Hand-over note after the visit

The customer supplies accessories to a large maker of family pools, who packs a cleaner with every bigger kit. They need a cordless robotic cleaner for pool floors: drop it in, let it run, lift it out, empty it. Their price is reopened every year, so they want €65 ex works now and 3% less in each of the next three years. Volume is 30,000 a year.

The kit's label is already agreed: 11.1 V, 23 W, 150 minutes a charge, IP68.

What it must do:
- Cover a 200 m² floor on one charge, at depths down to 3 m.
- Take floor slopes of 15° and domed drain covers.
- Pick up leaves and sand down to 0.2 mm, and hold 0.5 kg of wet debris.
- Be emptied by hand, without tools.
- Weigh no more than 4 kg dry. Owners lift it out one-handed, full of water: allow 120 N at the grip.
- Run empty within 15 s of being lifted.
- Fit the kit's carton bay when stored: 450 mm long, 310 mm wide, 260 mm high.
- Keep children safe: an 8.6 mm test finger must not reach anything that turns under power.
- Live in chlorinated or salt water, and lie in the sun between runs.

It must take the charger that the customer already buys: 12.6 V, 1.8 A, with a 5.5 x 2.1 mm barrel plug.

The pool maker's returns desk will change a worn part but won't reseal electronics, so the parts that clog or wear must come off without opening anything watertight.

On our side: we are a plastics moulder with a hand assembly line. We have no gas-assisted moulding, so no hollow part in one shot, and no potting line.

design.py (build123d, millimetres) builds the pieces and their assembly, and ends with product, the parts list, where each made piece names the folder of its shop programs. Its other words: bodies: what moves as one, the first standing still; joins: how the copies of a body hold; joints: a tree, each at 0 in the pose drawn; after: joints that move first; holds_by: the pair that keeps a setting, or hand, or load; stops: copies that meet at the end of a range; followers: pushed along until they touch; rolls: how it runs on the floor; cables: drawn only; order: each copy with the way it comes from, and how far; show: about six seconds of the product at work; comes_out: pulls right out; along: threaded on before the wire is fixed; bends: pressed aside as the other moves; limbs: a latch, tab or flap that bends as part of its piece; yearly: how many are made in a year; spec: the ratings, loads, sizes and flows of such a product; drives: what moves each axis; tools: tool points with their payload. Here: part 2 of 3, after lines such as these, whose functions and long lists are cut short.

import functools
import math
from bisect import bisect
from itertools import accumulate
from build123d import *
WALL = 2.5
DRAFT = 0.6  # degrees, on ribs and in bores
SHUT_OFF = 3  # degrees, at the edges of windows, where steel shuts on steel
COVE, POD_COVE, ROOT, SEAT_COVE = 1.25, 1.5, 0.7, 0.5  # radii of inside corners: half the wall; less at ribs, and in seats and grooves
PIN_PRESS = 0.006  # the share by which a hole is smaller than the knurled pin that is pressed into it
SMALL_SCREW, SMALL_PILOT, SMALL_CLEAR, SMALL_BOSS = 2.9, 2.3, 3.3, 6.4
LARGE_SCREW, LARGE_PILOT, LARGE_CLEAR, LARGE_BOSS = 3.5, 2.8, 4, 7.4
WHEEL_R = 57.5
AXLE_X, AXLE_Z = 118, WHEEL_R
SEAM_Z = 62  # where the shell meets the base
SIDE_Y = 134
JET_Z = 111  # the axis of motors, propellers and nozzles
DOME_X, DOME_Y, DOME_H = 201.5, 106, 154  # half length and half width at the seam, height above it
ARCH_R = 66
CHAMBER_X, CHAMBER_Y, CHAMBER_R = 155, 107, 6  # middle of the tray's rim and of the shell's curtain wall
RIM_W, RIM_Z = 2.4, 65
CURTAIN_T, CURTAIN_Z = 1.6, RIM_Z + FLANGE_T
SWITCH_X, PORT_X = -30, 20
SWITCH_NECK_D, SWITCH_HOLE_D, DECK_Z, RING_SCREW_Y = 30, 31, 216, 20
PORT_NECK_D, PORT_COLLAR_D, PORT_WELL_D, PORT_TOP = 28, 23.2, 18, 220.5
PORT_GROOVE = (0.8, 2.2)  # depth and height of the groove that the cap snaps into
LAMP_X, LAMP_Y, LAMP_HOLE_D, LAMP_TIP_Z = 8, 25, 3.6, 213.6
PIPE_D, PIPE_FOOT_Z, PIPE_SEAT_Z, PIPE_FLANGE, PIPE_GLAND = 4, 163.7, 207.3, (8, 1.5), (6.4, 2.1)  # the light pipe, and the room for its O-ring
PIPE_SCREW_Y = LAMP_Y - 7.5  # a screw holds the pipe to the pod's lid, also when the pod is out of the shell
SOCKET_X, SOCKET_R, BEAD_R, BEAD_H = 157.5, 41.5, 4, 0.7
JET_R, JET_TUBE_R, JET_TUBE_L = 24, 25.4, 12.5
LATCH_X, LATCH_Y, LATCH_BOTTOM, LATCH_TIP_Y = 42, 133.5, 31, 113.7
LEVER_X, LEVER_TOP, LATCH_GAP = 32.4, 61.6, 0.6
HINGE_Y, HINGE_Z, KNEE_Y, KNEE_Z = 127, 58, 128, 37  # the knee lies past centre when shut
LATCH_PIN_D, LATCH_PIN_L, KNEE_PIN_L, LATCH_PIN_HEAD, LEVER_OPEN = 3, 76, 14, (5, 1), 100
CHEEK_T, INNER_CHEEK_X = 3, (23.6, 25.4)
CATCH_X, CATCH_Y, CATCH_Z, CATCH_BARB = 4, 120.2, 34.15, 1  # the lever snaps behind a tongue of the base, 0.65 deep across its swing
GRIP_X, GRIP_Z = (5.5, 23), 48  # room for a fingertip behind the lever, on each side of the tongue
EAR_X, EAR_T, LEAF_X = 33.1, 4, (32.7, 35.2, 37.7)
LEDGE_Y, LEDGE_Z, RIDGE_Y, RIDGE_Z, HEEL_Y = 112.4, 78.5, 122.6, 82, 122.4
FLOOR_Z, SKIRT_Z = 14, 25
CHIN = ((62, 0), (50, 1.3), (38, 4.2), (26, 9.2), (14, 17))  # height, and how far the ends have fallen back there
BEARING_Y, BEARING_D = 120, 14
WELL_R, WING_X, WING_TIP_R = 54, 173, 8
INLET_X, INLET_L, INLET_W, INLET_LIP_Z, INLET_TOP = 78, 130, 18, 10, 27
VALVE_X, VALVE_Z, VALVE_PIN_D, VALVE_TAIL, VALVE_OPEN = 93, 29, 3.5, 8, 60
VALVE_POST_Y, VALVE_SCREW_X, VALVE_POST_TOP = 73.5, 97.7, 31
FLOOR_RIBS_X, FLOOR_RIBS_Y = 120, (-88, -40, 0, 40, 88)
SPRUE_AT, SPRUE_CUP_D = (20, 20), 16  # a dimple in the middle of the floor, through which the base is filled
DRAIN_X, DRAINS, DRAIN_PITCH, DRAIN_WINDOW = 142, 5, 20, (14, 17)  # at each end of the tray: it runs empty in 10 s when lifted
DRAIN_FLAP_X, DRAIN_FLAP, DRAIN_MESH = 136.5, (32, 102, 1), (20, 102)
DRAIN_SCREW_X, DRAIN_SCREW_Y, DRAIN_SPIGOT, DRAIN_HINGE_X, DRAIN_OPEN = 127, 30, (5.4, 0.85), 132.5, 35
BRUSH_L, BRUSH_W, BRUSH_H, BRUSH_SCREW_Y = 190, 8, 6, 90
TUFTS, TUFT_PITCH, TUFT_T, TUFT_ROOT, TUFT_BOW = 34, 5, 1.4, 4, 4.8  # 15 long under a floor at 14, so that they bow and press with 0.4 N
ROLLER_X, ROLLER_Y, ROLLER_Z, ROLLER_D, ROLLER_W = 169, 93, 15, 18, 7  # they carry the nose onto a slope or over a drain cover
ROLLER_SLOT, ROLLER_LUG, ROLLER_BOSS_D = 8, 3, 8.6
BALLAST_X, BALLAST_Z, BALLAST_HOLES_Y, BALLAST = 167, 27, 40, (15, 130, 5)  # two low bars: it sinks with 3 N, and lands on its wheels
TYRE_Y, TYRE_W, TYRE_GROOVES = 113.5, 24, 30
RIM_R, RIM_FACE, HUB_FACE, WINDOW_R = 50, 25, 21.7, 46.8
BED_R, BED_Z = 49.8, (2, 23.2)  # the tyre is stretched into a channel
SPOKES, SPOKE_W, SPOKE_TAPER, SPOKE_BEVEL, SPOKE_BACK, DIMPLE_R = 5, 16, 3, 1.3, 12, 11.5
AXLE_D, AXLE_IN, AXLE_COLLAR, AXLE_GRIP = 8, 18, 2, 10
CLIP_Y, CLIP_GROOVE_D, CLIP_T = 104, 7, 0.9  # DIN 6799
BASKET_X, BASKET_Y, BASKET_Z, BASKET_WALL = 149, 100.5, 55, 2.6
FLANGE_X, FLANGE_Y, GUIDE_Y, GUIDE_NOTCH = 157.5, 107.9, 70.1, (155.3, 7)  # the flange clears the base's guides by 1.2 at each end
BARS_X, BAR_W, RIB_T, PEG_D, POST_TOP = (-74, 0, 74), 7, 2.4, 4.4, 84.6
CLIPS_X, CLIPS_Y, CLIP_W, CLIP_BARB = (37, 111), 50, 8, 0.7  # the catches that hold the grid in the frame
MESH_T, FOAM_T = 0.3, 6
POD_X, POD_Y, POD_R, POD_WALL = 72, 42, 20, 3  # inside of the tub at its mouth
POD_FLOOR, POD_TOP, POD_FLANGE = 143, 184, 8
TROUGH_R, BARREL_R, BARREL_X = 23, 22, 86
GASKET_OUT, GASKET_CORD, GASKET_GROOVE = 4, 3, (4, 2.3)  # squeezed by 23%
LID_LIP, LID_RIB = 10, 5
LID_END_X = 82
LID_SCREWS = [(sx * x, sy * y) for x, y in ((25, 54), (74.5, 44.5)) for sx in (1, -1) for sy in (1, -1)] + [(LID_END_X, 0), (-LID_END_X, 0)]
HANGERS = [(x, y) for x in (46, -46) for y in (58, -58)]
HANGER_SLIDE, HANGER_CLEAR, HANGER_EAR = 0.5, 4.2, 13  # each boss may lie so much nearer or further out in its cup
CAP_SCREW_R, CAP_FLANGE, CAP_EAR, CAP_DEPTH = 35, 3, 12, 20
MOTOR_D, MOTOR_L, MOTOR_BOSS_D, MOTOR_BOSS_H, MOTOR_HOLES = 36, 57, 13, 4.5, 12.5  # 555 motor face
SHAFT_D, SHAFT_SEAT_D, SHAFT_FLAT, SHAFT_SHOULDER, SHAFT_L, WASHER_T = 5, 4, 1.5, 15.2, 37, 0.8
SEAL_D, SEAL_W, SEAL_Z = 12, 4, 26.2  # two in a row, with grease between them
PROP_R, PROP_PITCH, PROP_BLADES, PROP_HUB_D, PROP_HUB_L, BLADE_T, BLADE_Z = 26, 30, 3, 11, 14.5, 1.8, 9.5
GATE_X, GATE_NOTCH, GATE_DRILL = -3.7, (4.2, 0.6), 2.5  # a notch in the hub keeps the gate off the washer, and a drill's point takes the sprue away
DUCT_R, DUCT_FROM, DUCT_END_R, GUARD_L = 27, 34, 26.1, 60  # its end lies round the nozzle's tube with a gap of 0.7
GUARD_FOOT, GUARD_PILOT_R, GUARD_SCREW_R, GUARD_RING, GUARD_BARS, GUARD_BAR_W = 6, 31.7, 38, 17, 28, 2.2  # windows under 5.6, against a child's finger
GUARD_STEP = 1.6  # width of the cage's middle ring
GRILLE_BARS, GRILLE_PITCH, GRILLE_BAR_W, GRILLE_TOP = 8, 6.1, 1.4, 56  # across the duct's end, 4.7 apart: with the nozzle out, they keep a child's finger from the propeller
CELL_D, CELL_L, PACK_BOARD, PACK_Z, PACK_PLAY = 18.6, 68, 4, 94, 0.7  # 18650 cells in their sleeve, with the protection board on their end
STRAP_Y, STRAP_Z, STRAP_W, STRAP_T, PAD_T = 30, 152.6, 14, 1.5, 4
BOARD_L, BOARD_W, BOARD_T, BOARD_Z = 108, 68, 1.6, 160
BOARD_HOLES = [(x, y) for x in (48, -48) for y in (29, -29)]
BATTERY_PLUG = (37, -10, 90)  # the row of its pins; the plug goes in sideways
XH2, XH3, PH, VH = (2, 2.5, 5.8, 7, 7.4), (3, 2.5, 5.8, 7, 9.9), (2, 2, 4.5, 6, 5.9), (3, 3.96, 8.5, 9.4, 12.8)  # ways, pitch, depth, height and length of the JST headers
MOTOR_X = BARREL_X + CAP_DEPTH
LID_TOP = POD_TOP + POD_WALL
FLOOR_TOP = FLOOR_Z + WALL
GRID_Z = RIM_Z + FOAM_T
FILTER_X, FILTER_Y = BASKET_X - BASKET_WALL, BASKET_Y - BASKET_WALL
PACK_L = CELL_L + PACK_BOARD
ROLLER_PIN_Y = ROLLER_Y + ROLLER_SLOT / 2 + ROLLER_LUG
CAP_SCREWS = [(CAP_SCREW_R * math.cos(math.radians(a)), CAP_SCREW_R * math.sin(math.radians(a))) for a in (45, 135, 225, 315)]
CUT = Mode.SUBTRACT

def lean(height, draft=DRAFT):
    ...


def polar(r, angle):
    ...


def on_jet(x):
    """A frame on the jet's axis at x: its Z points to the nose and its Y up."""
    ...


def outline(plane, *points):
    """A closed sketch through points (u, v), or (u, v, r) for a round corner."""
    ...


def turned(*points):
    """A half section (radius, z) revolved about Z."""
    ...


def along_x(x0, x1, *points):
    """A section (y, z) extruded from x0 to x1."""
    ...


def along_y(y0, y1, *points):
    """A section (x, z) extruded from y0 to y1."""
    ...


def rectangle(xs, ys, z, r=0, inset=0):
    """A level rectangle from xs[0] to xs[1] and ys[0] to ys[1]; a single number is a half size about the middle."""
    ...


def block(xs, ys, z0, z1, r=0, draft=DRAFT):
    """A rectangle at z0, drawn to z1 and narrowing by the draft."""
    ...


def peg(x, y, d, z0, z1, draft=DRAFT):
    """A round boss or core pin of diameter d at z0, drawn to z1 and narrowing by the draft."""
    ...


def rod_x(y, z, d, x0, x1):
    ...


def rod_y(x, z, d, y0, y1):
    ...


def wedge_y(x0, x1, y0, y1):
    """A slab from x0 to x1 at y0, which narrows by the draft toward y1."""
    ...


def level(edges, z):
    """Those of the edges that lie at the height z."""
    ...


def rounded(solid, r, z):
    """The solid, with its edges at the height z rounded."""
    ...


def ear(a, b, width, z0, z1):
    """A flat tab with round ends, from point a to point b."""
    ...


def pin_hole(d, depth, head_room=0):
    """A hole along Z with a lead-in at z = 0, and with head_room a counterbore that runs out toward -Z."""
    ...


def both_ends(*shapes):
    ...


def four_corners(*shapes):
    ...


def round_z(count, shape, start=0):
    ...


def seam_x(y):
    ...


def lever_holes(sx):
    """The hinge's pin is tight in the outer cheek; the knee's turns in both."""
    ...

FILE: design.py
def make_latch_lever():
    face, barb_top = LATCH_Y + 0.1, CATCH_Z + CATCH_BARB
    with BuildPart() as lever:
        add(along_x(-LEVER_X, LEVER_X, (face, LATCH_BOTTOM, 1), (face, LEVER_TOP, 1), (face - WALL, LEVER_TOP), (face - WALL, LATCH_BOTTOM)))
        for x in (LEVER_X - CHEEK_T, -LEVER_X):  # cheeks, whose heels stop on the base
            add(along_x(x, x + CHEEK_T, (face - 1.2, LATCH_BOTTOM + 1), (HEEL_Y, LATCH_BOTTOM + 1.4), (HEEL_Y, KNEE_Z + 4), (HINGE_Y - 3.3, KNEE_Z + 8), (HINGE_Y - 3.3, LEVER_TOP - 0.4, 3.1), (face - 1.2, LEVER_TOP - 0.2))
                & wedge_y(x, x + CHEEK_T, face - 1, HEEL_Y - 1))
        for x0, x1 in (INNER_CHEEK_X, (-INNER_CHEEK_X[1], -INNER_CHEEK_X[0])):  # a second bearing for each knee pin
            add(along_x(x0, x1, (face - 1.2, KNEE_Z - 4.4), (KNEE_Y - 3.8, KNEE_Z - 3.8, 3.4), (KNEE_Y - 3.8, KNEE_Z + 3.4, 3.4), (face - 1.2, KNEE_Z + 7)) & wedge_y(x0, x1, face - 1, HEEL_Y))
        add(along_x(-CATCH_X, CATCH_X, (face - 2, CATCH_Z - 1.7), (CATCH_Y - 4.3, CATCH_Z - 1.45), (CATCH_Y - 4.3, CATCH_Z - 0.45), (CATCH_Y - 1.5, barb_top), (CATCH_Y - 1.15, barb_top),
                    (CATCH_Y + 0.15, CATCH_Z - 0.3), (face - 2, CATCH_Z + 0.5)) & wedge_y(-CATCH_X, CATCH_X, face - 1, CATCH_Y - 5))  # a tapered spring finger, with a ramp of 45 degrees to let go
        add([*lever_holes(1), *lever_holes(-1)], mode=CUT)
    return lever.part


# ---------------------------------------------------------------- base

def hull(wall=0):
    """The base's outer body: the seam's outline, falling back toward the floor. With a wall, the room inside it."""
    across = [-136 + 8 * k for k in range(35)]
    seam = [(seam_x(min(abs(y), SIDE_Y)), y) for y in across]
    rows = CHIN if not wall else ((SEAM_Z + 1, wall), *((z, back + wall * k) for (z, back), k in zip(CHIN[1:-1], (1.02, 1.07, 1.16))), (FLOOR_TOP, CHIN[-1][1] + 1.2))
    wires = []
    for z, back in rows:
        front, rear = ([Vector(sx * (x - back), sx * y, z) for x, y in seam] for sx in (1, -1))
        ends = [Edge.make_spline(points, parameters=list(range(len(points)))) for points in (front, rear)]
        wires.append(Wire([ends[0], Edge.make_line(front[-1], rear[0]), ends[1], Edge.make_line(rear[-1], front[0])]))
    return Solid.make_loft(wires)


def arch(y0, y1):
    """The opening round a front wheel below the seam."""
    top = SEAM_Z + 2
    return rod_y(AXLE_X, top, 2 * (ARCH_R + 0.3), y0, y1).fuse(block((AXLE_X - ARCH_R + 12, AXLE_X + ARCH_R - 12), (y0, y1), 0, top, draft=0))


def leaf_side(way):
    """What lies outside (way 1) or inside the leaning plane on which two half bearings meet."""
    middle, slant = LEAF_X[1], lean(8, SHUT_OFF)
    return along_y(CHAMBER_Y, SIDE_Y, (middle + slant, HINGE_Z - 8), (middle - slant, HINGE_Z + 8), (middle + way * 8, HINGE_Z + 8), (middle + way * 8, HINGE_Z - 8))


def hinge_leaf(way):
    """Half a bearing of a latch's pin, open upward (way 1) or downward: two side by side make an eye with no side core."""
    half, (x0, _, x1) = LATCH_PIN_D / 2 + 0.12, LEAF_X
    leaf = block((x0, x1), (HEEL_Y - 1, LATCH_Y - WALL - 0.3), HINGE_Z + way * 1, HINGE_Z - way * 3.9, draft=0) & leaf_side(way)
    return leaf.cut(rod_x(HINGE_Y, HINGE_Z, 2 * half, x0 - 1, x1 + 1), block((x0 - 1, x1 + 1), (HINGE_Y - half, HINGE_Y + half), HINGE_Z, HINGE_Z + way * 2, draft=-1))


def pin_slot():  # the way in for a latch's pin
    return block((LATCH_X + LATCH_GAP - 1, LATCH_X + LATCH_GAP + 4), (HINGE_Y - 2.8, HINGE_Y + 2.8), HINGE_Z - 2.8, SEAM_Z + 1, draft=-SHUT_OFF)


def wheel_well():
    """The black shield behind a wheel, which also guides the filter and the shell's curtain wall."""
    inner, top = CHAMBER_Y + RIM_W / 2 + 0.4, AXLE_Z + WELL_R + 1
    shield = rod_y(AXLE_X, AXLE_Z, 2 * WELL_R, inner, inner + 3) & block(DOME_X, (inner, inner + 2.6), SEAM_Z, top)
    return shield.fuse(block((AXLE_X - WELL_R + 1, AXLE_X + WELL_R - 1), (CHAMBER_Y, inner + 2.6), SEAM_Z, SEAM_Z - 2.5))


def wing_tip():
    """The section that rounds a wing's lower corner."""
    return along_x(AXLE_X, DOME_X + 5, (0, SKIRT_Z), (SIDE_Y + 0.2, SKIRT_Z, WING_TIP_R), (SIDE_Y + 0.2, SEAM_Z + 1), (0, SEAM_Z + 1))


def wing_root(x):
    """What lies ahead of a plane that leans from x at the seam: the mould's core, which hollows the wing, ends on it."""
    return along_y(0, SIDE_Y + 1, (x - lean(1, SHUT_OFF), SEAM_Z + 1), (x + lean(SEAM_Z, SHUT_OFF), 0), (DOME_X + 5, 0), (DOME_X + 5, SEAM_Z + 1))


def axle_bore():
    return Pos(AXLE_X, BEARING_Y, AXLE_Z) * Rot(90, 0, 0) * pin_hole(AXLE_D + 0.3, BEARING_Y - CHAMBER_Y + RIM_W / 2 + 1.5)


def roller_axis(y):
    """A frame on the front left roller's axis, with Z toward the middle."""
    return Pos(ROLLER_X, y, ROLLER_Z) * Rot(90, 0, 0)


def roller_slot():
    """The opening that a roller stands in; the nose pocket drains through it."""
    sides = ROLLER_Y - ROLLER_SLOT / 2, ROLLER_Y + ROLLER_SLOT / 2
    return rod_y(ROLLER_X, ROLLER_Z, ROLLER_D + 2, *sides) & block((AXLE_X, DOME_X), sides, ROLLER_Z - ROLLER_BOSS_D / 2 - 1, ROLLER_Z + ROLLER_D)


def roller_boss():
    r, length = ROLLER_BOSS_D / 2, CHAMBER_Y + RIM_W / 2 - ROLLER_PIN_Y + KNEE_PIN_L + 2.2
    return roller_axis(CHAMBER_Y + RIM_W / 2) * turned((0, 0), (r, 0), (r, length, 2), (0, length))


def roller_bore():
    return roller_axis(ROLLER_PIN_Y) * pin_hole(LATCH_PIN_D * (1 - PIN_PRESS), KNEE_PIN_L + 0.6, LATCH_PIN_HEAD[0] + 0.4)


def drain_windows():
    long, wide = DRAIN_WINDOW
    middles = [(k - (DRAINS - 1) / 2) * DRAIN_PITCH for k in range(DRAINS)]
    return [block((DRAIN_X - long / 2, DRAIN_X + long / 2), (y - wide / 2, y + wide / 2), FLOOR_Z, FLOOR_TOP, 2, 1) for y in middles]


def make_base():
    rim_in, rim_out = CHAMBER_Y - RIM_W / 2, CHAMBER_Y + RIM_W / 2
    recess_x = LATCH_X + LATCH_GAP
    outside, inside, between_flanks = hull(), hull(WALL), block(DOME_X + 5, rim_out, SEAM_Z, INLET_LIP_Z)
    inlet = (INLET_X - INLET_W / 2 - 2.3, INLET_X + INLET_W / 2 + 2.3), INLET_L / 2 + 2.3
    with BuildPart() as pocket:  # behind the nose
        add(inside & block((CHAMBER_X + RIM_W / 2 - 0.1, DOME_X + 5), rim_in, SEAM_Z + 1, FLOOR_TOP - 1, COVE + 0.7))
        fillet([edge for edge in pocket.edges() if edge.center().Z < SEAM_Z and (edge.center().X > ROLLER_X or edge.center().Z < FLOOR_TOP + 0.1)], COVE)
    with BuildPart() as tub:
        add(outside & between_flanks)
        fillet([edge for edge in level(tub.edges(), FLOOR_Z) if abs(edge.center().Y) > rim_in], COVE + WALL)
        add(block(CHAMBER_X + RIM_W / 2 - 0.1, rim_out - 0.01, SEAM_Z, RIM_Z, CHAMBER_R + RIM_W / 2))
        add(rounded(block(CHAMBER_X - RIM_W / 2, rim_in, RIM_Z, FLOOR_TOP, CHAMBER_R - RIM_W / 2), COVE, FLOOR_TOP), mode=CUT)
        add(both_ends(pocket.part), mode=CUT)
        add([*both_ends(block(*inlet, FLOOR_TOP - 0.1, INLET_TOP, 4), block(*inlet, FLOOR_Z + 0.1, INLET_LIP_Z, 4, 3)),
             block(BRUSH_W / 2 + 2.4, BRUSH_L / 2 + 2.6, FLOOR_TOP - 0.1, FLOOR_Z + BRUSH_H + 2.6, 1.5)])  # the inlets' collars and the brush's channel
        fillet([edge for z in (FLOOR_Z, FLOOR_TOP) for edge in level(tub.edges(), z) if abs(edge.center().X) < AXLE_X and abs(edge.center().Y) < BRUSH_L / 2 + 3], COVE)
    near, far, fall = rim_out + 0.1, SIDE_Y - WALL, lean(SEAM_Z - SKIRT_Z + 2)
    with BuildPart() as hollow:  # behind a wing
        add(inside & along_x(WING_X - 9, DOME_X + 5, (near, SEAM_Z + 1), (near + fall, SKIRT_Z - 1), (far - fall, SKIRT_Z - 1), (far, SEAM_Z + 1)))
        fillet([edge for edge in hollow.edges() if edge.center().X > WING_X and edge.center().Y < near + 1 and SKIRT_Z < edge.center().Z < SEAM_Z], COVE)
    with BuildPart() as wing:  # the fender's lower half, beside a wheel
        add(outside & block((AXLE_X, DOME_X), (rim_in + 0.4, SIDE_Y), SEAM_Z, SKIRT_Z - 1, draft=0.65) & wing_tip() & wing_root(WING_X))
        add(hollow.part, mode=CUT)
        add(arch(SIDE_Y - WALL - 2, SIDE_Y + 2), mode=CUT)
    with BuildPart() as post:  # beside a latch
        tip_x = AXLE_X - ARCH_R + 12
        add(block((recess_x, AXLE_X), (SIDE_Y - WALL - 0.2, SIDE_Y), SEAM_Z, SKIRT_Z - 1) & along_y(CHAMBER_Y, SIDE_Y + 1, (0, SKIRT_Z), (tip_x - 1.5, SKIRT_Z, 4), (tip_x, SEAM_Z), (0, SEAM_Z)))
        add(arch(SIDE_Y - WALL - 2, SIDE_Y + 2), mode=CUT)
        add(block((recess_x + 0.01, recess_x + WALL), (rim_in + 0.5, SIDE_Y - 1), SEAM_Z, SKIRT_Z))
        add([pin_slot(), block((recess_x - 1, recess_x + WALL + 1), (KNEE_Y - 2.8, KNEE_Y + 2.8), KNEE_Z + 2.8, SKIRT_Z - 1, draft=-DRAFT)], mode=CUT)  # and the way in for the knee's pin
    bearing = Pos(AXLE_X, 0, AXLE_Z) * Rot(-90, 0, 0)
    grip = [(GRIP_X[1] + 0.4, SKIRT_Z - 1), (GRIP_X[1], GRIP_Z, 5), (GRIP_X[0] + 0.3, GRIP_Z, 5), (GRIP_X[0], CATCH_Z)]
    with BuildPart() as base:
        add(tub.part)
        add(four_corners(wing.part, post.part, bearing * peg(0, 0, BEARING_D, CHAMBER_Y, BEARING_Y)))
        add(both_ends(along_x(-recess_x - 1, recess_x + 1, (HEEL_Y - 2.6, SEAM_Z), (HEEL_Y - 2.1, SKIRT_Z), (HEEL_Y - 0.08, SKIRT_Z), (HEEL_Y + 0.3, SEAM_Z)),  # wall behind the latch
                      block(0.9, (CHAMBER_Y, CATCH_Y + 1), SEAM_Z, CATCH_Z + 4)))  # a rib braces its tongue
        upright = [edge for edge in base.edges() if abs((edge @ 1 - edge @ 0).Z) > SEAM_Z - SKIRT_Z - 1]
        fillet([edge for edge in upright if recess_x - 0.1 < abs(edge.center().X) < recess_x + WALL and rim_out - 1 < abs(edge.center().Y) < HEEL_Y - 1], COVE)  # the roots of the posts, which carry the latches
        add(four_corners(roller_boss() & between_flanks))
        add(four_corners(hinge_leaf(-1), hinge_leaf(1),
                         wheel_well(),
                         block((CHAMBER_X, CHAMBER_X + 6), (GUIDE_Y - 1.1, GUIDE_Y + 1.1), FLOOR_TOP - 0.1, SEAM_Z),
                         along_y(GUIDE_Y - 0.7, GUIDE_Y + 0.7, (CHAMBER_X + 1.5, SEAM_Z), (CHAMBER_X + 5.5, SEAM_Z), (CHAMBER_X + 5, SEAM_Z + 11), (CHAMBER_X + 3.2, SEAM_Z + 11), (CHAMBER_X + 1.6, SEAM_Z + 8))))  # with guides for filter and shell
        stop_top = VALVE_Z - VALVE_TAIL * math.sin(math.radians(VALVE_OPEN))
        add([  # inside the tray
            *[block(FLOOR_RIBS_X, (y - 0.8, y + 0.8), FLOOR_TOP - 0.1, stop_top, draft=1) for y in FLOOR_RIBS_Y],
            peg(*SPRUE_AT, SPRUE_CUP_D, FLOOR_Z, INLET_LIP_Z, 20),
            *both_ends(peg(0, BRUSH_SCREW_Y, SMALL_BOSS, FLOOR_Z + BRUSH_H + 2, FLOOR_Z + BRUSH_H + 10.5)),
            *four_corners(block((VALVE_X - 3.8, VALVE_SCREW_X), (VALVE_POST_Y - 2, VALVE_POST_Y + 2), FLOOR_TOP - 0.1, VALVE_POST_TOP), peg(VALVE_SCREW_X, VALVE_POST_Y, SMALL_BOSS, FLOOR_TOP - 0.1, VALVE_POST_TOP),
                          peg(BALLAST_X, BALLAST_HOLES_Y, LARGE_BOSS, FLOOR_TOP - 0.1, BALLAST_Z),
                          peg(DRAIN_SCREW_X, DRAIN_SCREW_Y, SMALL_BOSS, FLOOR_TOP - 0.1, FLOOR_Z + 10.5), peg(DRAIN_SCREW_X, DRAIN_SCREW_Y, DRAIN_SPIGOT[0], FLOOR_Z, FLOOR_Z - DRAIN_SPIGOT[1])),
        ])
        add([
            *both_ends(block((INLET_X - INLET_W / 2, INLET_X + INLET_W / 2), INLET_L / 2, INLET_LIP_Z - 1, INLET_TOP + 1, 2)),
            block(BRUSH_W / 2 + 0.25, BRUSH_L / 2 + 0.4, FLOOR_Z - 0.1, FLOOR_Z + BRUSH_H),
            *both_ends(peg(0, BRUSH_SCREW_Y, SMALL_PILOT + 0.1, FLOOR_Z + BRUSH_H - 0.1, FLOOR_Z + BRUSH_H + 8.5)),
            *both_ends(along_y(CATCH_Y - 2, HEEL_Y + 2, *[(-x, *rest) for x, *rest in grip], *grip[::-1])),  # room for the fingers
            *both_ends(*drain_windows()),
            peg(*SPRUE_AT, SPRUE_CUP_D - 3.5, FLOOR_TOP, INLET_LIP_Z + WALL, 20),
            *four_corners(axle_bore(),
                          along_x(-3, 3, (-1.95, 5), (-1.85, -1.85, 1.8), (1.85, -1.85, 1.8), (1.95, 5)).moved(Pos(VALVE_X, VALVE_POST_Y, VALVE_Z) * Rot(0, 0, 90)),
                          peg(VALVE_SCREW_X, VALVE_POST_Y, SMALL_PILOT + 0.1, VALVE_POST_TOP, FLOOR_TOP + 1),
                          peg(BALLAST_X, BALLAST_HOLES_Y, LARGE_PILOT + 0.1, BALLAST_Z, FLOOR_TOP),
                          peg(DRAIN_SCREW_X, DRAIN_SCREW_Y, SMALL_PILOT + 0.1, FLOOR_Z - 1, FLOOR_Z + 8.8),
                          roller_slot(), roller_bore()),
        ], mode=CUT)
    return base.part


def make_inlet_flap():
    """About its hinge, which runs along Y; it lies toward -X."""
    tip, under = INLET_X - INLET_W / 2 - 3 - VALVE_X, INLET_TOP + 0.02 - VALVE_Z
    with BuildPart() as flap:
        add(block((tip, 0), VALVE_POST_Y - 2.3, under, 0, 0, 0))
        add(rod_y(0, 0, VALVE_PIN_D, -VALVE_POST_Y - 2.5, VALVE_POST_Y + 2.5))
        add([block((tip + 2, 0), (y - 0.6, y + 0.6), -0.1, 1.6, draft=2) for y in (-54, -18, 18, 54)])
        add(block((0, VALVE_TAIL), 4, 0, 1.7, draft=0))  # the tail stops on the middle rib
    return flap.part


def make_ballast():
    wide, long, thick = BALLAST
    with BuildPart() as bar:
        Box(wide, long, thick, align=(Align.CENTER, Align.CENTER, Align.MIN))
        with Locations((0, BALLAST_HOLES_Y, thick), (0, -BALLAST_HOLES_Y, thick)):
            Hole(LARGE_CLEAR / 2)
    return bar.part


def sheet(long, wide, thick, r, holes=()):
    """A die-cut rectangle about the origin, with round holes (x, y, d)."""
    with BuildPart() as cut:
        with BuildSketch():
            RectangleRounded(long, wide, r)
            for x, y, d in holes:
                with Locations((x, y)):
                    Circle(d / 2, mode=CUT)
        extrude(amount=thick)
    return cut.part


def drain_flap_holes():
    return [(DRAIN_SCREW_X - DRAIN_FLAP_X, y, DRAIN_SPIGOT[0] + 0.2) for y in (DRAIN_SCREW_Y, -DRAIN_SCREW_Y)]


def make_drain_flap():
    """The pump sucks it shut against the floor; in the air, the water in the tray bends it open."""
    return sheet(*DRAIN_FLAP, 3, drain_flap_holes())


def make_drain_mesh():
    return sheet(*DRAIN_MESH, MESH_T, 2)


def make_brush():
    """The back of the strip brush."""
    with BuildPart() as brush:
        add(block(BRUSH_W / 2, BRUSH_L / 2, 0, BRUSH_H, draft=0))
        add(block(TUFT_T / 2, TUFTS * TUFT_PITCH / 2, 0, TUFT_ROOT, draft=0), mode=CUT)
        add(both_ends(peg(0, BRUSH_SCREW_Y, SMALL_CLEAR, 0, BRUSH_H, 0)), mode=CUT)
    return brush.part


def make_bristles():
    """A row of tufts, each fanning out and trailing on the pool's floor."""
    bow = [(-TUFT_BOW * (k / 4) ** 2, -FLOOR_Z * k / 4) for k in range(5)]
    trail = along_y(-TUFT_PITCH, TUFT_PITCH, *[(x - TUFT_T / 2, z) for x, z in bow], *[(x + TUFT_T / 2, z) for x, z in bow[::-1]])
    tuft = trail & along_x(-2 * TUFT_BOW, TUFT_BOW, (-TUFT_T, 0), (0.3 - TUFT_PITCH / 2, -FLOOR_Z), (TUFT_PITCH / 2 - 0.3, -FLOOR_Z), (TUFT_T, 0))
    with BuildPart() as bristles:
        add(block(TUFT_T / 2, TUFTS * TUFT_PITCH / 2, 0, TUFT_ROOT, draft=0))
        with GridLocations(0, TUFT_PITCH, 1, TUFTS):
            add(tuft)
    return bristles.part


def make_roller():
    """Along Z, about its middle; cored out from both sides."""
    r, bore, side, web = ROLLER_D / 2, LATCH_PIN_D / 2 + 0.15, ROLLER_W / 2, 1
    half = [(bore + 0.04, side - 0.3), (bore + 0.35, side), (bore + 1.7, side), (bore + 1.8, web), (r - 2.2, web), (r - 2.1, side), (r - 0.3, side, 1.4)]
    with BuildPart() as roller:
        add(turned((bore, 0), *half, (r, 0), *[(u, -z, *rest) for u, z, *rest in half[::-1]]))
    return roller.part


# ---------------------------------------------------------------- wheels: Z along the axle, outward, from the tyre's inner side

def window(z, spoke, outer, tip):
    """The gap between two spokes that are each `spoke` wide at the hub, out to radius `outer`."""
    half = 180 / SPOKES
    apex = spoke / 2 / math.sin(math.radians(half))
    far_x, far_y = polar(70, half + SPOKE_TAPER)
    gap = outline(Plane.XY.offset(z), (apex, 0, tip), (apex + far_x, -far_y), (apex + far_x, far_y)) & (Plane.XY.offset(z) * Face(Wire.make_circle(outer)))
    return gap.faces()[0].outer_wire()


def make_wheel():
    top, sink, hub_z = RIM_FACE + 0.5, 2.4, BEARING_Y + 0.3 + AXLE_COLLAR - TYRE_Y
    seat_end = hub_z + AXLE_GRIP + 0.4
    dish = [(WINDOW_R - 0.3, RIM_FACE), (16, HUB_FACE), (0, HUB_FACE)]
    with BuildPart() as hollow:  # behind the spokes
        add(turned((0, -1), (RIM_R - 1.9, -1), (RIM_R - 2.4, RIM_FACE - sink), (16, HUB_FACE - 2.8), (0, HUB_FACE - 2.8)))
        add(round_z(SPOKES, Solid.make_loft([window(SPOKE_BACK, SPOKE_W - 0.6, RIM_R, 7.6), window(top, SPOKE_W - 4.2, RIM_R, 8.8)], ruled=True), 180 / SPOKES), mode=CUT)
        add(peg(0, 0, AXLE_D + 5.4, hub_z, HUB_FACE, -1), mode=CUT)
    with BuildPart() as wheel:
        add(turned((0, 0), (RIM_R + 2, 0), (RIM_R + 2, BED_Z[0]), (BED_R, BED_Z[0] + 0.15), (BED_R, BED_Z[1] - 0.1), (RIM_R + 0.7, BED_Z[1]), (RIM_R + 0.7, RIM_FACE, 1), *dish))
        add(hollow.part, mode=CUT)
        gap = [window(SPOKE_BACK - 0.5, SPOKE_W + 3.7, WINDOW_R - 1.4, 5.6), window(HUB_FACE + 0.2, SPOKE_W + 1, WINDOW_R - 0.5, 6.5), window(top, SPOKE_W - 2 * SPOKE_BEVEL, WINDOW_R + SPOKE_BEVEL, 7)]
        add(round_z(SPOKES, Solid.make_loft(gap, ruled=True), 180 / SPOKES), mode=CUT)  # its bevel runs out toward the hub
        add(round_z(SPOKES, peg(DIMPLE_R, 0, 4.4, HUB_FACE, HUB_FACE - 1.6, 12)), mode=CUT)
        add(turned((0, hub_z), (AXLE_D / 2 + 0.5, hub_z), (AXLE_D / 2 + 0.17, hub_z + 0.6), (AXLE_D / 2 + 0.05, seat_end), (0, seat_end)), mode=CUT)
        add(round_z(SPOKES, block((AXLE_D / 2 - 0.045, AXLE_D / 2 + 1), 0.9, hub_z + 0.6, seat_end + 0.1, draft=0)))  # straight crush ribs, into which the axle's knurl cuts 0.09 on the diameter
    return wheel.part


def make_tyre():
    middle = TYRE_W / 2
    with BuildPart() as tyre:
        add(turned((RIM_R + 2.1, 0), (WHEEL_R - 0.9, 0, 2.5), (WHEEL_R, middle - 2), (WHEEL_R, middle + 2), (WHEEL_R - 0.9, TYRE_W, 2.5), (RIM_R + 0.8, TYRE_W), (RIM_R + 0.75, BED_Z[1]),
                   (BED_R - 0.8, BED_Z[1] - 0.1), (BED_R - 0.4, BED_Z[0]), (RIM_R + 2.05, BED_Z[0])))
        add(round_z(TYRE_GROOVES, block((RIM_R - 2, RIM_R + 1.9), 3.4, BED_Z[0], BED_Z[1] - 2.5, draft=1), 90 / TYRE_GROOVES), mode=CUT)  # pockets between the ribs that grip the rim
        for edge, way, start in ((TYRE_W + 0.1, -1, 0), (-0.1, 1, 180 / TYRE_GROOVES)):
            add(round_z(TYRE_GROOVES, block((WHEEL_R - 1.25, WHEEL_R + 2), 1.2, edge, edge + way * (middle - 1.5), draft=1.5), start), mode=CUT)
    return tyre.part


def make_axle():
    """Along Z, outward, from the collar's inner face."""
    r, groove = AXLE_D / 2, CLIP_Y - BEARING_Y - 0.3
    with BuildPart() as axle:
        add(turned((0, -AXLE_IN), (r - 0.5, -AXLE_IN), (r, 0.5 - AXLE_IN), (r, 0), (r + 2, 0, 0.5), (r + 2, AXLE_COLLAR, 0.5), (r, AXLE_COLLAR),
                   (r, AXLE_COLLAR + AXLE_GRIP - 0.5), (r - 0.5, AXLE_COLLAR + AXLE_GRIP), (0, AXLE_COLLAR + AXLE_GRIP)))
        add(turned((CLIP_GROOVE_D / 2, groove), (r + 1, groove), (r + 1, groove + CLIP_T + 0.05), (CLIP_GROOVE_D / 2, groove + CLIP_T + 0.05)), mode=CUT)
    return axle.part


# ---------------------------------------------------------------- filter

def panes(z0, z1, bar, margin, draft):
    """The eight openings between the bars of frame or grid."""
    xs = [(bar / 2, BARS_X[-1] - bar / 2), (BARS_X[-1] + bar / 2, FILTER_X - margin)]
    return four_corners(*[block(x, (bar / 2, FILTER_Y - margin), z0, z1, 3, draft) for x in xs])


def at_filter_clips(shape):
    """Copies round the inside of the frame's wall, of a shape whose wall lies toward +Y."""
    return four_corners(*[Pos(x, FILTER_Y) * shape for x in CLIPS_X], Pos(FILTER_X, CLIPS_Y) * Rot(0, 0, -90) * shape)

def make_filter_frame():
    """The suction presses the mesh onto its deep ribs; their pegs bear on the pod through the grid's posts."""
    (notch_x, notch_w), under, nose = GUIDE_NOTCH, GRID_Z + WALL + 0.1, -0.4 - CLIP_BARB
    clip = along_x(-CLIP_W / 2, CLIP_W / 2, (0, CURTAIN_Z), (-0.1, under), (nose, under), (nose, under + 0.5), (0.3, under + 2.4), (1.3, under + 2.4), (1.6, CURTAIN_Z)) & block(CLIP_W / 2, 4, CURTAIN_Z, under + 3, draft=SHUT_OFF)
    with BuildPart() as frame:
        add(block(BASKET_X, BASKET_Y, RIM_Z, BASKET_Z, 6, 1))
        add(panes(RIM_Z, BASKET_Z, RIB_T, 0, -1), mode=CUT)
        add(block(FLANGE_X, FLANGE_Y, RIM_Z, CURTAIN_Z, CHAMBER_R + RIM_W / 2, 0) - block(FILTER_X, FILTER_Y, RIM_Z, CURTAIN_Z, 3, 0))
        add(four_corners(block((notch_x, FLANGE_X + 1), (GUIDE_Y - notch_w / 2, GUIDE_Y + notch_w / 2), RIM_Z, CURTAIN_Z, draft=0)), mode=CUT)
        add([peg(x, 0, PEG_D, RIM_Z, POST_TOP - 2.1) for x in BARS_X])
        add(at_filter_clips(clip))
    return frame.part


def foam_holes():
    return [(x, 0, PEG_D) for x in BARS_X]


def make_filter_mesh():
    return sheet(2 * BASKET_X - 1, 2 * BASKET_Y - 1, MESH_T, 5.5)


def make_filter_foam():
    return sheet(2 * FILTER_X, 2 * FILTER_Y, FOAM_T, 3, foam_holes())


def make_filter_grid():
    top = GRID_Z + WALL
    with BuildPart() as grid:
        add(block(FILTER_X - 0.4, FILTER_Y - 0.4, GRID_Z, top, 4, 0))
        add(panes(GRID_Z, top, BAR_W, BAR_W, 0), mode=CUT)
        add([block((x - 0.8, x + 0.8), FILTER_Y - 2, top, top + 6, draft=1) for x in BARS_X])
        add([peg(x, 0, PEG_D + 4.2, top, POST_TOP, 1) for x in BARS_X])  # grips, by which the whole filter lifts out; the pod keeps them down
        add([peg(x, 0, PEG_D + 0.6, GRID_Z, POST_TOP - 2, 1) for x in BARS_X], mode=CUT)
    return grid.part


# ---------------------------------------------------------------- sealed pod

def pod_ring(out, z0, z1, draft=0):
    """The tub's outline, grown by out."""
    return block(POD_X + out, POD_Y + out, z0, z1, POD_R + out, draft)


def trough(r, half_length, top):
    """A U along X round the jet's axis, with draft on its sides and ends."""
    spread, side = lean(top - JET_Z + 1, 1), polar(r, -1)
    points = [(-side[0], JET_Z + side[1]), (-side[0] - spread, top), (side[0] + spread, top), (side[0], JET_Z + side[1])]
    section = Wire([Edge.make_three_point_arc(points[3], (0, JET_Z - r), points[0]), *map(Edge.make_line, points, points[1:])])
    return Solid.extrude(Plane.YZ.offset(-half_length) * Face(section), (2 * half_length, 0, 0)) & block(half_length, 40, top, JET_Z - r - 1)


def round_pod(points):
    """A frame at each point, whose X points away from the tub, and how far outside its mouth the point lies."""
    for x, y in points:
        u, v = (math.copysign(max(abs(a) - half + POD_R, 0), a) for a, half in ((x, POD_X), (y, POD_Y)))
        yield Pos(x, y) * Rot(0, 0, math.degrees(math.atan2(v, u))), math.hypot(u, v) - POD_R


def lid_ears(z0, z1, points, width):
    return [place * ear((GASKET_OUT - out, 0), (0, 0), width, z0, z1) for place, out in round_pod(points)]


def barrel_bore():
    return on_jet(BARREL_X) * turned((0, -21), (BARREL_R - 0.35, -21), (BARREL_R, -0.5), (BARREL_R + 0.4, 0), (0, 0))


def make_pod_body():
    under, bottom, end_x, (groove_w, groove_h) = POD_TOP - 4.4, POD_FLOOR - POD_WALL, POD_X - 4, GASKET_GROOVE
    barrel = [peg(0, 0, 2 * (BARREL_R + 3.4), end_x - BARREL_X + 1, 0, 1)]
    for angle in (45, 135, 225, 315):
        barrel.append(Rot(0, 0, angle) * block((BARREL_R + 1, CAP_SCREW_R), 1.1, end_x - BARREL_X + 2, 0))
    barrel += [peg(x, y, SMALL_BOSS + 0.4, end_x - BARREL_X + 2, 0) for x, y in CAP_SCREWS]
    with BuildPart() as room:
        add([pod_ring(0, POD_TOP, POD_FLOOR, 1), trough(TROUGH_R, end_x + 0.6, POD_FLOOR + 1)])
        fillet([edge for edge in room.edges() if edge.center().Z < POD_FLOOR - 0.1 and abs(edge.center().X) > end_x - 1], 1)
        fillet([edge for edge in level(room.edges(), POD_FLOOR) if abs(edge.center().Y) > TROUGH_R + 2 or abs(edge.center().X) > end_x + 2], POD_COVE)
    with BuildPart() as groove:
        add(pod_ring(GASKET_OUT + groove_w / 2, POD_TOP, POD_TOP - groove_h) - pod_ring(GASKET_OUT - groove_w / 2, POD_TOP, POD_TOP - groove_h))
        fillet(level(groove.edges(), POD_TOP - groove_h), SEAT_COVE)
    with BuildPart() as pod:
        add([rounded(pod_ring(POD_WALL, POD_TOP, bottom, 1), POD_COVE + POD_WALL, bottom), pod_ring(POD_FLANGE, POD_TOP, under, 1), trough(TROUGH_R + POD_WALL, end_x + POD_WALL + 0.6, POD_FLOOR - 1)])
        fillet([edge for edge in level(pod.edges(), under) if room.part.distance_to(edge.center()) < POD_WALL + 1], POD_COVE)
        fillet([edge for edge in level(pod.edges(), bottom) if edge.length > 2 * POD_Y and abs(edge.center().Y) < TROUGH_R + 2 * POD_WALL], POD_COVE)
        add(lid_ears(POD_TOP, POD_TOP - 3, LID_SCREWS, SMALL_BOSS + 1))
        add(Pos(*LID_SCREWS[0]) * block(2.2, (0, SMALL_BOSS / 2 + 0.6), POD_TOP, POD_TOP - 3))  # a flat for the gate, which touches nothing
        for place, out in round_pod(LID_SCREWS[:-2]):  # each boss is tied to the wall
            add([place * peg(0, 0, SMALL_BOSS + 0.3, POD_TOP, POD_TOP - 13), place * block((1 - out, 0), 1.1, POD_TOP - 1, POD_TOP - 12.5)])
        add(both_ends(Location(Plane.YZ) * block(SMALL_SCREW, (POD_TOP - 9, POD_TOP - 1), POD_X + 1, LID_END_X + SMALL_SCREW, 1.5, 1)))  # those at the ends are drawn along the jet
        add(both_ends(*[on_jet(BARREL_X) * piece for piece in barrel]))
        add([room.part, groove.part], mode=CUT)
        cradle = [block((x - 1, x + 1), TROUGH_R + 2, JET_Z - TROUGH_R - 1, top) for x, top in ((22, 128), (PACK_L / 2 + PACK_PLAY + 1, PACK_Z + 12))]
        cradle[0] -= block(40, CELL_D + PACK_PLAY, PACK_Z, 130, draft=-DRAFT)
        add(both_ends(*[rib & trough(TROUGH_R + 1, end_x, POD_FLOOR) for rib in cradle]))
        add([*[peg(x, y, SMALL_BOSS + 0.2, POD_FLOOR - 0.1, BOARD_Z) for x, y in BOARD_HOLES], *both_ends(peg(0, STRAP_Y, SMALL_BOSS + 0.2, POD_FLOOR - 0.1, STRAP_Z))])
        add([
            *both_ends(barrel_bore()),
            *both_ends(*[on_jet(BARREL_X) * peg(x, y, SMALL_PILOT + 0.1, 0, -12.5) for x, y in CAP_SCREWS]),
            *[peg(x, y, SMALL_PILOT + 0.1, POD_TOP, POD_TOP - (11.5 if y else 7.5)) for x, y in LID_SCREWS],
            *[peg(x, y, SMALL_PILOT + 0.15, BOARD_Z, POD_FLOOR + 1) for x, y in BOARD_HOLES],
            *both_ends(peg(0, STRAP_Y, SMALL_PILOT + 0.1, STRAP_Z, POD_FLOOR - 0.3)),
        ], mode=CUT)
    return pod.part


def hanger_cup():
    """A cup for one of the shell's bosses, long along X. The four point at the middle, and keep the pod there however lid and shell shrink."""
    def body(*rows):
        r = LARGE_BOSS / 2
        return Solid.make_loft([(Plane.XY.offset(LID_TOP + z) * SlotCenterToCenter(2 * HANGER_SLIDE, 2 * (r + out), mode=Mode.PRIVATE)).wire() for out, z in rows], ruled=True)

    return body((1.9, 0), (1.8, 2.5)) - body((0.12, 0), (0.16, 1.8), (0.7, 2.5))


def make_pod_lid():
    switch_r, port_r, collar_r, well_r = SWITCH_NECK_D / 2, PORT_NECK_D / 2, PORT_COLLAR_D / 2, PORT_WELL_D / 2
    groove_r, groove_top, gland_r, gland_z = collar_r - PORT_GROOVE[0], DECK_Z + PORT_GROOVE[1], PIPE_GLAND[0] / 2, PIPE_SEAT_Z - PIPE_GLAND[1]
    cups = [Pos(x, y) * Rot(0, 0, math.degrees(math.atan2(y, x))) * hanger_cup() for x, y in HANGERS]
    with BuildPart() as lid:
        add([pod_ring(POD_FLANGE, POD_TOP, LID_TOP), *lid_ears(POD_TOP, LID_TOP, LID_SCREWS, SMALL_BOSS + 3.6), *lid_ears(POD_TOP, LID_TOP, HANGERS, HANGER_EAR)])
        add(pod_ring(-0.25, POD_TOP, POD_TOP - LID_LIP, 2) - rounded(pod_ring(-2.75, POD_TOP, POD_TOP - LID_LIP, -1), POD_COVE, POD_TOP))  # the lip pilots the lid, and stiffens it between its screws
        add([block((x - 1, x + 1), POD_Y, POD_TOP, POD_TOP - LID_RIB, draft=2) & pod_ring(-1.5, POD_TOP, POD_TOP - LID_RIB) for x in (0, 42, -58)])  # ribs against the water's pressure
        add(Pos(SWITCH_X, 0) * turned((0, LID_TOP), (switch_r + 0.4, LID_TOP), (switch_r, DECK_Z - 0.7), (switch_r - 0.7, DECK_Z), (0, DECK_Z)))
        add(Pos(PORT_X, 0) * turned((0, LID_TOP), (port_r + 0.35, LID_TOP), (port_r, DECK_Z - 0.7), (port_r - 0.7, DECK_Z), (groove_r, DECK_Z), (groove_r, groove_top), (collar_r, groove_top), (collar_r - 0.03, PORT_TOP - 0.6),
                                    (collar_r - 0.6, PORT_TOP), (well_r + 0.4, PORT_TOP), (well_r, PORT_TOP - 0.5), (well_r - 0.05, DECK_Z), (0, DECK_Z)))
        add(peg(LAMP_X, LAMP_Y, 2 * gland_r + 4, LID_TOP, PIPE_SEAT_Z))
        fillet([edge for edge in level(lid.edges(), LID_TOP) if edge.is_closed], POD_COVE)
        add([*cups, peg(LAMP_X, PIPE_SCREW_Y, SMALL_BOSS + 0.4, LID_TOP - 0.1, PIPE_SEAT_Z)])  # and a blind boss for the light pipe's screw
        add([*[rounded(peg(x, 0, d, POD_TOP, DECK_Z - WALL), COVE, DECK_Z - WALL) for x, d in ((SWITCH_X, SWITCH_NECK_D - 5), (PORT_X, PORT_NECK_D - 4.6))],
             peg(LAMP_X, LAMP_Y, PIPE_D + 0.8, POD_TOP, gland_z),
             peg(LAMP_X, PIPE_SCREW_Y, SMALL_PILOT + 0.1, PIPE_SEAT_Z, LID_TOP + 5),
             Pos(LAMP_X, LAMP_Y) * turned((0, gland_z), (gland_r, gland_z), (gland_r, PIPE_SEAT_Z - 0.3), (gland_r + 0.3, PIPE_SEAT_Z), (0, PIPE_SEAT_Z)),
             *[peg(x, 0, 12.2, DECK_Z - 3, DECK_Z + 1, 0) for x in (SWITCH_X, PORT_X)],
             *[peg(x, y, SMALL_CLEAR, POD_TOP, LID_TOP, 0) for x, y in LID_SCREWS], *[peg(x, y, HANGER_CLEAR, POD_TOP, LID_TOP, 0) for x, y in HANGERS]], mode=CUT)
    return lid.part


def make_pod_gasket():
    """An O-ring as it lies in its groove."""
    with BuildPart() as gasket:
        path = rectangle(POD_X + GASKET_OUT, POD_Y + GASKET_OUT, 0, POD_R + GASKET_OUT).outer_wire()
        with BuildSketch(Plane(path @ 0, z_dir=path % 0)):
            Circle(GASKET_CORD / 2)
        sweep(path=path)
    return gasket.part


def make_motor_cap():
    """Z along the jet, from the face that seats on the pod."""
    cup, bore, end, nose = BARREL_R - 0.2, MOTOR_D / 2 + 0.9, CAP_DEPTH + POD_WALL, SEAL_Z + 2 * SEAL_W + 0.3
    boss_top, seal, pilot, pilot_top = CAP_DEPTH + MOTOR_BOSS_H + 0.2, SEAL_D / 2 - 0.1, GUARD_PILOT_R, GUARD_FOOT + 3
    with BuildPart() as cap:
        add(turned((bore + 0.3, -5), (cup - 0.6, -5), (cup - 0.15, -4), (cup + 0.05, 1.5, SEAT_COVE), (cup + 3.1, 1.5, SEAT_COVE), (cup + 3.2, 0),
                   (pilot + 0.1, 0), (pilot, pilot_top - 0.6), (pilot - 0.6, pilot_top), (pilot - 1.8, pilot_top), (pilot - 1.9, CAP_FLANGE, COVE),  # the collar that pilots the guard
                   (DUCT_R + 0.4, CAP_FLANGE), (cup + 3.6, CAP_FLANGE + 0.8), (cup + 0.1, CAP_FLANGE + 0.8, POD_COVE),
                   (cup - 0.2, end, POD_COVE + POD_WALL), (seal + 2.8, end, SEAT_COVE), (seal + 2.6, nose), (seal + 0.5, nose), (seal, nose - 0.6), (seal, SEAL_Z), (SHAFT_D / 2 + 0.6, SEAL_Z), (SHAFT_D / 2 + 0.6, boss_top),
                   (MOTOR_BOSS_D / 2 + 0.05, boss_top, SEAT_COVE), (MOTOR_BOSS_D / 2 + 0.1, CAP_DEPTH), (bore, CAP_DEPTH, POD_COVE)))
        add(round_z(4, block((cup + 3.5, CAP_SCREW_R), CAP_EAR / 2, 0, CAP_FLANGE, draft=0).fuse(peg(CAP_SCREW_R, 0, CAP_EAR, 0, CAP_FLANGE, 0)), 45))
        add(round_z(4, block((pilot - 1, GUARD_SCREW_R - 2), 1.2, 0, GUARD_FOOT)))  # the guard stands on these, clear of the cap's screws
        add(both_ends(block((pilot - 1, GUARD_SCREW_R), SMALL_BOSS / 2 - 0.2, 0, CAP_FLANGE, draft=0), *[peg(GUARD_SCREW_R, 0, SMALL_BOSS, 0, z) for z in (GUARD_FOOT, -2)]))
        add(both_ends(peg(GUARD_SCREW_R, 0, SMALL_PILOT + 0.1, GUARD_FOOT, -2)), mode=CUT)
        add([peg(x, y, SMALL_CLEAR, 0, CAP_FLANGE, 0) for x, y in CAP_SCREWS], mode=CUT)
        add([peg(x, 0, 3.3, CAP_DEPTH, end, 0) for x in (MOTOR_HOLES, -MOTOR_HOLES)], mode=CUT)
    return cap.part


def helicoid(angles, under, over, r0=PROP_HUB_D / 2 - 1, r1=PROP_R + 2):
    """What lies between two screw surfaces of the propeller's pitch, `under` and `over` the middle of a blade."""
    def section(angle):
        z = BLADE_Z + PROP_PITCH * angle / 360
        return Rot(0, 0, angle) * outline(Plane.XZ, (r0, z + under), (r1, z + under), (r1, z + over), (r0, z + over)).outer_wire()

    return Solid.make_loft([section(a) for a in angles])


def under_blade():
    """The quarter under a blade, which the mould's core fills; its sides lean, since the cavity shuts on them."""
    quarter = Rot(0, 0, -45) * block((0, PROP_R + 1.5), (0, PROP_R + 1.5), PROP_HUB_L, -1, draft=-SHUT_OFF)
    return helicoid(range(-63, 64, 18), -PROP_HUB_L - 2, 0, PROP_HUB_D / 2 - 1.4, 2 * PROP_R) & quarter


def make_propeller():
    """Z along the jet, from the washer on the shaft's shoulder."""
    with BuildSketch() as plan:
        with BuildLine():
            tip = RadiusArc(polar(PROP_R, -18), polar(PROP_R, 18), -PROP_R)
            front = Spline(tip @ 1, polar(19, 41), polar(3, 30), tangents=(tip % 1, (*polar(1, 222), 0)))
            back = Spline(polar(3, -30), polar(19, -41), tip @ 0, tangents=((*polar(1, -42), 0), tip % 0))
            Line(front @ 1, back @ 0)
        make_face()
    blade = helicoid(range(-54, 55, 18), -BLADE_T / 2, BLADE_T / 2) & Solid.extrude(plan.face(), (0, 0, 20))
    with BuildPart() as propeller:
        add(peg(0, 0, PROP_HUB_D, 0, PROP_HUB_L, 1))
        add(round_z(PROP_BLADES, under_blade()), mode=CUT)  # under each blade the hub's draft runs the other way
        add(round_z(PROP_BLADES, under_blade() & peg(0, 0, PROP_HUB_D, PROP_HUB_L, 0, 1)))
        add(round_z(PROP_BLADES, blade))
        for end in (0, PROP_HUB_L):  # D-bore
            add(peg(0, 0, SHAFT_SEAT_D + 0.06, PROP_HUB_L / 2, end, -DRAFT) & block((-4, SHAFT_FLAT + 0.03), 4, PROP_HUB_L / 2, end, draft=-DRAFT), mode=CUT)
        add(block((-PROP_HUB_D, 0), GATE_NOTCH[0] / 2, PROP_HUB_L - GATE_NOTCH[1], PROP_HUB_L + 1, draft=-10), mode=CUT)
        add(Pos(GATE_X, 0, PROP_HUB_L - GATE_NOTCH[1]) * peg(0, 0, GATE_DRILL, 0, -0.7, 118 / 2), mode=CUT)
    return propeller.part


def cage_steps():
    """The bore of the guard's cage (radius, z): in the foot and behind the first row of windows, then in the middle ring and behind the second."""
    bore, steps = GUARD_PILOT_R + 0.2, []
    for z0, z1 in ((0, GUARD_RING), (GUARD_RING, DUCT_FROM)):
        end = bore - lean(WALL) - lean(z1 - z0 - WALL, SHUT_OFF)
        steps.append([(bore, z0), (bore - lean(WALL), z0 + WALL), (end, z1)])
        bore = end - GUARD_STEP
    return steps


def cage_room():
    """The inside of the guard's cage: two tapered steps, each with a flat behind every opening."""
    def ring(r, z):
        return outline(Plane.XY.offset(z), *[polar(r / math.cos(math.pi / GUARD_BARS), 360 * (k + 0.5) / GUARD_BARS) for k in range(GUARD_BARS)]).outer_wire()

    return [Solid.make_loft([ring(r, z) for r, z in step], ruled=True) for step in cage_steps()]


def guard_grille():
    """Bars across the duct's end, and one that ties them: clear of the shaft's end below, and of the nozzle's tube around."""
    foot_x, throat = BARREL_X + GUARD_FOOT, GUARD_L - JET_TUBE_L
    over_shaft, under_tube = MOTOR_X + SHAFT_L + 1 - foot_x, SOCKET_X - JET_TUBE_L - 0.8 - foot_x
    middles = [(k - (GRILLE_BARS - 1) / 2) * GRILLE_PITCH for k in range(GRILLE_BARS)]
    with BuildPart() as grille:
        add([block(DUCT_R + 2, (y - GRILLE_BAR_W / 2, y + GRILLE_BAR_W / 2), throat - 1, GRILLE_TOP + 1) for y in middles])
        add(block(GRILLE_BAR_W / 2, DUCT_R + 2, throat - 1, GRILLE_TOP + 1))
        add(turned((0, over_shaft), (4, over_shaft), (DUCT_R + 0.4, throat), (DUCT_R + 0.4, under_tube), (JET_R - 1.2, under_tube), (JET_R - 1.3, GRILLE_TOP), (0, GRILLE_TOP)), mode=Mode.INTERSECT)
    return grille.part


def make_guard():
    """Z along the jet, from its foot on the motor cap: a cage that the water enters, then the duct round the propeller, with bars across its end."""
    throat, (ring_r, duct_r) = GUARD_L - JET_TUBE_L, [step[-1][0] - 0.05 for step in cage_steps()]
    with BuildPart() as guard:
        add(turned((0, 0), (DUCT_R + 7.6, 0), (DUCT_R + 7.5, WALL), (0, WALL)))
        add(both_ends(ear((GUARD_PILOT_R, 0), (GUARD_SCREW_R, 0), 9, 0, WALL)))
        add(turned((0, GUARD_RING), (ring_r, GUARD_RING), (ring_r - lean(WALL), GUARD_RING + WALL), (0, GUARD_RING + WALL)))
        add(turned((0, DUCT_FROM), (duct_r, DUCT_FROM), (duct_r - lean(GUARD_L - DUCT_FROM), GUARD_L), (0, GUARD_L)))
        bars = turned((DUCT_R, 1), (DUCT_R + 7.45, 1), (DUCT_R + 7.1, GUARD_RING + 3), (DUCT_R + 5, DUCT_FROM + 2), (DUCT_R + 1, DUCT_FROM + 8), (DUCT_R, DUCT_FROM + 8))
        add(round_z(GUARD_BARS, bars & block((20, 40), GUARD_BAR_W / 2, 0, DUCT_FROM + 9), 180 / GUARD_BARS))
        add(cage_room(), mode=CUT)
        add(turned((0, DUCT_FROM), (DUCT_R + 0.25, DUCT_FROM), (DUCT_R, throat - 3), (DUCT_END_R, throat), (DUCT_END_R + lean(JET_TUBE_L), GUARD_L - 0.8), (DUCT_END_R + 0.8, GUARD_L), (0, GUARD_L)), mode=CUT)
        add(guard_grille())
        add(both_ends(peg(GUARD_SCREW_R, 0, SMALL_CLEAR, 0, WALL, 0)), mode=CUT)
    return guard.part


def make_battery_strap():
    with BuildPart() as strap:
        with BuildSketch():
            RectangleRounded(STRAP_W, 2 * STRAP_Y + 12, 3)
            with Locations((0, STRAP_Y), (0, -STRAP_Y)):
                Circle(SMALL_CLEAR / 2, mode=CUT)
        extrude(amount=STRAP_T)
    return strap.part


def make_battery_pad():
    with BuildPart() as pad:
        with BuildSketch():
            RectangleRounded(STRAP_W + 6, 2 * CELL_D - 4, 2)
        extrude(amount=PAD_T)
    return pad.part


def make_control_board():
    with BuildPart() as board:
        with BuildSketch():
            RectangleRounded(BOARD_L, BOARD_W, 3)
            with Locations(*BOARD_HOLES):
                Circle(1.6, mode=CUT)
            with Locations(BATTERY_PLUG[:2]), GridLocations(0, VH[1], 1, VH[0]):
                Circle(0.85, mode=CUT)
        extrude(amount=BOARD_T)
    return board.part


# ---------------------------------------------------------------- bought parts

def make_motor():
    """The can's front lies on z = 0. Plus on the terminal toward +X turns the shaft clockwise, seen from its end, and the propeller throws outward."""
    with BuildPart() as motor:
        add(turned((0, -MOTOR_L - 3), (MOTOR_BOSS_D / 2, -MOTOR_L - 3), (MOTOR_BOSS_D / 2, -MOTOR_L), (MOTOR_D / 2 - 0.5, -MOTOR_L), (MOTOR_D / 2 - 0.5, 7 - MOTOR_L), (MOTOR_D / 2, 7 - MOTOR_L), (MOTOR_D / 2, 0, 1),
                   (MOTOR_BOSS_D / 2, 0), (MOTOR_BOSS_D / 2, MOTOR_BOSS_H, 0.5), (SHAFT_D / 2 + 0.02, MOTOR_BOSS_H), (SHAFT_D / 2 + 0.02, 2 - MOTOR_L), (0, 2 - MOTOR_L)))
        add([block((x - 0.2, x + 0.2), 1.8, -MOTOR_L, -MOTOR_L - 6, draft=0) for x in (12, -12)])  # terminals
        add([peg(x, 0, 3, 0, -6, 0) for x in (MOTOR_HOLES, -MOTOR_HOLES)], mode=CUT)
    return motor.part


def make_motor_shaft():
    thread = SHAFT_SHOULDER + WASHER_T + PROP_HUB_L - 0.5
    with BuildPart() as shaft:
        add(turned((0, 2.1 - MOTOR_L), (SHAFT_D / 2, 2.1 - MOTOR_L), (SHAFT_D / 2, SHAFT_SHOULDER), (SHAFT_SEAT_D / 2, SHAFT_SHOULDER), (SHAFT_SEAT_D / 2, thread - 0.4), (1.5, thread), (1.5, SHAFT_L - 0.3), (1.2, SHAFT_L), (0, SHAFT_L)))
        add(block((SHAFT_FLAT, 4), 4, SHAFT_SHOULDER + WASHER_T / 2, thread, draft=0), mode=CUT)
    return shaft.part


def make_shaft_seal():
    """The dry side lies on z = 0; the sprung lip faces the water."""
    r, h = SHAFT_D / 2, (SEAL_D - SHAFT_D) / 2
    ring = [(0.93, 0), (1, 0.1), (1, 0.9), (0.93, 1), (0.78, 1), (0.76, 0.28)]
    lip = [(0.28, 0.28), (0.25, 0.42), (0.3, 0.56), (0.36, 0.8), (0.3, 0.95), (0.23, 0.95), (0, 0.72), (0.14, 0.28), (0.16, 0)]
    with BuildPart() as seal:
        add(turned(*[(r + a * h, b * SEAL_W) for a, b in ring], *[(r + a * SEAL_W, b * SEAL_W) for a, b in lip]))
    return seal.part


def o_ring(bore, cord):
    with BuildPart() as ring:
        Torus((bore + cord) / 2, cord / 2)
    return ring.part


def washer(bore, outside, thickness):
    with BuildPart() as ring:
        Cylinder(outside / 2, thickness, align=(Align.CENTER, Align.CENTER, Align.MIN))
        Hole(bore / 2)
    return ring.part


def nut(thread, flats, height):
    with BuildPart() as part:
        with BuildSketch():
            RegularPolygon(flats / 2, 6, major_radius=False)
            Circle(thread / 2, mode=CUT)
        extrude(amount=height)
    return part.part


def screw(d, length, point):
    """A pan head with a cross recess; the shank points to -Z."""
    head_r, head_h = 0.94 * d, 0.8 * d
    with BuildPart() as part:
        add(turned((0, -length), (d / 2 - 0.5 * point, -length), (d / 2, point - length), (d / 2, 0), (head_r, 0), (head_r, 0.55 * head_h), (0.65 * head_r, head_h), (0, head_h)))
        add([block(a * d, b * d, head_h, 0.3 * head_h, draft=0) for a, b in ((0.5, 0.12), (0.12, 0.5))], mode=CUT)
    return part.part


def tapping_screw(d, length):
    return screw(d, length, 0.8 * d)


def make_e_clip():
    """DIN 6799 for a groove of 7 mm, open toward -X."""
    with BuildPart() as clip:
        add(washer(CLIP_GROOVE_D, 14, CLIP_T))
        extrude(outline(Plane.XY, (0, 2.9), (-3, 2.9), (-8, 3.2), (-8, -3.2), (-3, -2.9), (0, -2.9)), CLIP_T, dir=(0, 0, 1), mode=CUT)
    return clip.part


def make_battery():
    """Six 18650 cells along X, two wide and three high, with the protection board across their front ends, in one sleeve."""
    with BuildPart() as pack:
        with BuildSketch(Plane.YZ.offset(-PACK_L / 2)):
            with Locations((0, 1.5 * CELL_D)):
                with GridLocations(CELL_D - 0.1, CELL_D - 0.1, 2, 3):
                    Circle(CELL_D / 2 + 0.1)
                Rectangle(2 * CELL_D - 5, 2 * CELL_D)
            with Locations((0, 1.5 * CELL_D + 0.1)):
                Rectangle(CELL_D + 4, 3 * CELL_D - 0.1)
        extrude(amount=CELL_L)
        add(block((PACK_L / 2 - PACK_BOARD, PACK_L / 2), CELL_D - 4, 3, 3 * CELL_D - 3, draft=0))
    return pack.part
